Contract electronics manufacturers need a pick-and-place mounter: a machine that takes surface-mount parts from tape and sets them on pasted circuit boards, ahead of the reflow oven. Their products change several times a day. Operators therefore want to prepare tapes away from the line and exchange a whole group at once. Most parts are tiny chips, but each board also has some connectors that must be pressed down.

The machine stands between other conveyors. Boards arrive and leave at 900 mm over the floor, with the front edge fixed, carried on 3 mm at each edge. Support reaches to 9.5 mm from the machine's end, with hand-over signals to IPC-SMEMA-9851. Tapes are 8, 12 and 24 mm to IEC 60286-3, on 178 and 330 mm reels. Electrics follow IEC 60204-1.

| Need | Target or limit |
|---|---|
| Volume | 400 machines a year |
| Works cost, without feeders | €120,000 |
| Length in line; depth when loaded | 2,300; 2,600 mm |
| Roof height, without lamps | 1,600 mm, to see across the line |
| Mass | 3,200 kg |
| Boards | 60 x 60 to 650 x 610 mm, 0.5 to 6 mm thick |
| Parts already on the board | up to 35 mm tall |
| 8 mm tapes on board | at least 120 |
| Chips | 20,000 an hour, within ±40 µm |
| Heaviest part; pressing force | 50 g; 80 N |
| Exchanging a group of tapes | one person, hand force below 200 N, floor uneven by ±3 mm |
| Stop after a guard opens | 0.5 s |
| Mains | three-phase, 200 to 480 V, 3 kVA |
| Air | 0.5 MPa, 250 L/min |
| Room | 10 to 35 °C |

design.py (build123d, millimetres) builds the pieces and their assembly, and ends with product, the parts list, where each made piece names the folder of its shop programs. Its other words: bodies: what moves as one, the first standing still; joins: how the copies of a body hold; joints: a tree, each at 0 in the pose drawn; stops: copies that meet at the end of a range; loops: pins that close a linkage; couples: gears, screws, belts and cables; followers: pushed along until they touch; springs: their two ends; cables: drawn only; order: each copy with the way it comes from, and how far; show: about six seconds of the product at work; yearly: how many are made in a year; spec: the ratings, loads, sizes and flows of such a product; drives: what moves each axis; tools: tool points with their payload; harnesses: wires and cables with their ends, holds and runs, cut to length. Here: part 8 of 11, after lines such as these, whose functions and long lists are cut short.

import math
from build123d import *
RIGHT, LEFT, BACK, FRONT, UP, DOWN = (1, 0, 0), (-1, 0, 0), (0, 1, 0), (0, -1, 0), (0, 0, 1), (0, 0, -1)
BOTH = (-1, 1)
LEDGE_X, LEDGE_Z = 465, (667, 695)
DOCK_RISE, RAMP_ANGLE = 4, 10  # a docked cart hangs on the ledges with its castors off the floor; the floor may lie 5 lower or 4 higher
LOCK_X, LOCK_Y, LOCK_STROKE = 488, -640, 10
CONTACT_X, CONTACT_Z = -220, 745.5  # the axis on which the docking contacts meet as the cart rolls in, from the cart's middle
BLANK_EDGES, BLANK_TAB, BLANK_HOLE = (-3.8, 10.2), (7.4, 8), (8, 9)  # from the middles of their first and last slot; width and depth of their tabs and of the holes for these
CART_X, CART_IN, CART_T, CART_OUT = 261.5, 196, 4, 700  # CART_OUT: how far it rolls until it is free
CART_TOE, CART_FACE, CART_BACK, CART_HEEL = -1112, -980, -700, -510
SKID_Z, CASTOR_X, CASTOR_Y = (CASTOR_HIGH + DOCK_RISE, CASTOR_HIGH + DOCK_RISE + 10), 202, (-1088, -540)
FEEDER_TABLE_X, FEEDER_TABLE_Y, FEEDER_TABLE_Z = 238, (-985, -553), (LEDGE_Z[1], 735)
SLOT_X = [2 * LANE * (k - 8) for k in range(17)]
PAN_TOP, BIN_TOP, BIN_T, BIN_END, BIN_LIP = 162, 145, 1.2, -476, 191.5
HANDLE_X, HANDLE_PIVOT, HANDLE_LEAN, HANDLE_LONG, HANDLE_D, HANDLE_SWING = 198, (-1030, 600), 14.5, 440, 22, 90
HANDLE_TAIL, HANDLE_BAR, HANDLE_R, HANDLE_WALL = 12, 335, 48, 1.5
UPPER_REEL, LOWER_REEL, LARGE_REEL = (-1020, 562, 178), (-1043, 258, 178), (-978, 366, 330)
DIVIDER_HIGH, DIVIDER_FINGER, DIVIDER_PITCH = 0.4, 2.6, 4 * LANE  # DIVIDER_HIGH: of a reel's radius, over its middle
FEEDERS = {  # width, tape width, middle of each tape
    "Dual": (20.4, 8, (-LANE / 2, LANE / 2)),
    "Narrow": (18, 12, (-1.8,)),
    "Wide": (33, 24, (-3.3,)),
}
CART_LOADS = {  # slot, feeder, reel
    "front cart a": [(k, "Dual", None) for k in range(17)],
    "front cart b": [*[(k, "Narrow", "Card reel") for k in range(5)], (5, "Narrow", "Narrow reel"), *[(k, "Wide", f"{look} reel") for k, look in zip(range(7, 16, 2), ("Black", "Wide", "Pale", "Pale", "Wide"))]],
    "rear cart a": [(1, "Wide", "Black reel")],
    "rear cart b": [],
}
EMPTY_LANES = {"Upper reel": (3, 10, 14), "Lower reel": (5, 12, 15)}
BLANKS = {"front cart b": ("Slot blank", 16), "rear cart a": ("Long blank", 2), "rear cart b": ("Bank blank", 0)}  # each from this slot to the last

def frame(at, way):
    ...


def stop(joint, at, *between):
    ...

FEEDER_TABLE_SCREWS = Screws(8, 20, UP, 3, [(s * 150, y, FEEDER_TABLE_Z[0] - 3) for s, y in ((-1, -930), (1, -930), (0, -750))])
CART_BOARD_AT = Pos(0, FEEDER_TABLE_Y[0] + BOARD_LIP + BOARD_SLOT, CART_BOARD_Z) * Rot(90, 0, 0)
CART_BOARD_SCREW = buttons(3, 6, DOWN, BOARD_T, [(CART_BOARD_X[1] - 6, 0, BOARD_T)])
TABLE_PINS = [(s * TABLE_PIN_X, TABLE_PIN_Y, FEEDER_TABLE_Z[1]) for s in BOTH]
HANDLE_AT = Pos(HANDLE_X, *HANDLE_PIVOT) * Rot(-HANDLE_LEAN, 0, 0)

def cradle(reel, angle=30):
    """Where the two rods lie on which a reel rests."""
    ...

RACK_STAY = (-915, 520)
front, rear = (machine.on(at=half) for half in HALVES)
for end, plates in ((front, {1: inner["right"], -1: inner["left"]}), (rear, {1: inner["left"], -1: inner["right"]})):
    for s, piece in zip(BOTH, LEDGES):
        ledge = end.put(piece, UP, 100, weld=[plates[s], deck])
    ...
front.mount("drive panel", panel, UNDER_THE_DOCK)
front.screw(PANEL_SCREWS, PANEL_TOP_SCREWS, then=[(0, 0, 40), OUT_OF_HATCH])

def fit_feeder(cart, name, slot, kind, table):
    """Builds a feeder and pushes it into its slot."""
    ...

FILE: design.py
def fit_cart(end, name, s, lock):
    load = CART_LOADS[name]
    two_rows = not load or any(kind == "Dual" for _, kind, _ in load)  # the empty cart is ready for small reels
    cart = end.aside(name, Pos(s * CART_X, 0, 0))
    pan = cart.put("Cart pan")
    back = cart.put("Cart back", UP, weld=pan)
    sides = [cart.put("Cart side", (t, 0, 0), at=Pos(t * (CART_IN + CART_T / 2), 0, 0), weld=[pan, back]) for t in BOTH]
    for t, side in zip(BOTH, sides):
        cart.put("Cart skid", DOWN, at=Pos(t * CASTOR_X, 0, sum(SKID_Z) / 2) * Rot(0, 90 - 90 * t, 0), weld=side)
    low_reel = LOWER_REEL if two_rows else LARGE_REEL
    rods = {low_reel: cart.row("Reel rod", [Pos(0, *p) for p in cradle(low_reel)], UP, 150, weld=sides)}
    if end is front:
        cart.put("Reel comb", FRONT, at=Pos(0, CART_TOE - 2, 190) * Rot(25, 0, 0), weld=sides)
    cart.put(f"{'Small' if two_rows else 'Large'} reel divider", FRONT, 350, Pos(0, *low_reel[:2]), weld=sides)
    if two_rows:
        ahead, behind = cradle(UPPER_REEL)
        rack = cart.aside()
        short = rack.put("Rack rod", at=Pos(0, *ahead))
        cheeks = [rack.put("Rack cheek", (t, 0, 0), at=Pos(t * 181.5, 0, 0), weld=short) for t in BOTH]
        rack.put("Rack comb", FRONT, at=Pos(0, ahead[0] - 24, ahead[1] + 10) * Rot(25, 0, 0), weld=cheeks)
        stays = rack.row("Reel rod", [Pos(0, *behind), Pos(0, *RACK_STAY)], RIGHT, 400, weld=[*cheeks, *sides])
        cart.mount(f"{name} reel rack", rack, FRONT, 250)
        rods[UPPER_REEL] = [short, stays[0]]
        cart.put("Small reel divider", FRONT, 350, Pos(0, UPPER_REEL[0], UPPER_REEL[1] + DIVIDER_HIGH * UPPER_REEL[2] + 2) * Rot(0, 180, 0), weld=sides)  # turned over, for the other lanes
    clevis = cart.put("Handle clevis", FRONT, at=HANDLE_AT, weld=sides[1])
    for t in BOTH:
        castor = cart.on(at=Pos(t * CASTOR_X, CASTOR_Y[0], DOCK_RISE))
        castor.step([castor.copy("Castor fork"), castor.copy("Castor wheel", frame((0, -16, 25), RIGHT))], DOWN)
        cart.put("Ball castor", DOWN, at=Pos(t * CASTOR_X, CASTOR_Y[1], DOCK_RISE))
    table = cart.put("Feeder table", UP)
    cart.screw(FEEDER_TABLE_SCREWS, then=[(0, 0, -45), (0, -600, 0)])
    cart.row("Table pin", [Pos(*p) for p in TABLE_PINS], UP, press=table)
    cart.put("Cart board", LEFT, 2 * FEEDER_TABLE_X, CART_BOARD_AT)
    cart.screw(CART_BOARD_SCREW, within=[CART_BOARD_AT])
    cart.put("Cart contact", UP, at=Pos(CONTACT_X, 0, 0))
    cart.put("Nose plate", UP, press=table)
    handle = cart.on(f"{name} handle", HANDLE_AT)
    tube = handle.put("Cart handle", (0, -0.6, -0.8), 80)
    handle.put("Handle cap", LEFT, 20, frame((-HANDLE_BAR, 0, -HANDLE_LONG), LEFT), glue=tube)
    cart.put("Handle pin", RIGHT, at=frame((HANDLE_X - 16, *HANDLE_PIVOT), RIGHT), press=clevis)
    swing = cart.joint(f"{name} handle", "hinge", f"{name} handle", (HANDLE_X, *HANDLE_PIVOT), LEFT, (0, HANDLE_SWING), holds_by="hand")
    for at in (0, HANDLE_SWING):
        stop(swing, at, tube, clevis)
    waste = cart.aside(f"{name} bin")
    trough = waste.put("Bin trough")
    face = waste.put("Bin front", FRONT, weld=trough)
    cart.mount(f"{name} bin", waste, FRONT, 680)
    stop(cart.joint(f"{name} bin", "slide", f"{name} bin", (0, CART_TOE, BIN_TOP), FRONT, (0, 300), comes_out=True), 0, face, pan)
    for slot, kind, _ in load:
        fit_feeder(cart, name, slot, kind, table)
    for slot, kind, piece in load:
        lanes = [Pos(SLOT_X[slot] + x, 0, 0) for x in FEEDERS[kind][2]]
        if piece in ("Pale reel", "Black reel"):
            cart.step([cart.copy(piece, lanes[0], rests=rods[LARGE_REEL])], in_place="threaded")
        elif piece:
            spool = cart.put(piece, [(0, -52, 30), (0, -400, 0)], at=lanes[0], rests=rods[LARGE_REEL])
            cart.step([cart.copy(f"{kind} tape", lanes[0], linked=spool)], in_place="threaded")
        else:
            cart.step([cart.copy(piece, lane, rests=rods[at]) for (piece, empty), lane, at in zip(EMPTY_LANES.items(), lanes, (UPPER_REEL, LOWER_REEL)) if slot not in empty], in_place="threaded")
    if name in BLANKS:
        piece, slot = BLANKS[name]
        cart.put(piece, [(0, 0, BLANK_TAB[1] + 2), (0, -300, 0)], at=Pos(SLOT_X[slot], 0, 0), rests=table)
    end.mount(name, cart, FRONT, CART_OUT)
    end.joint(name, "slide", name, (s * CART_X, LOCK_Y, LEDGE_Z[1]), FRONT, (0, CART_OUT), comes_out=True, after={lock: LOCK_STROKE})
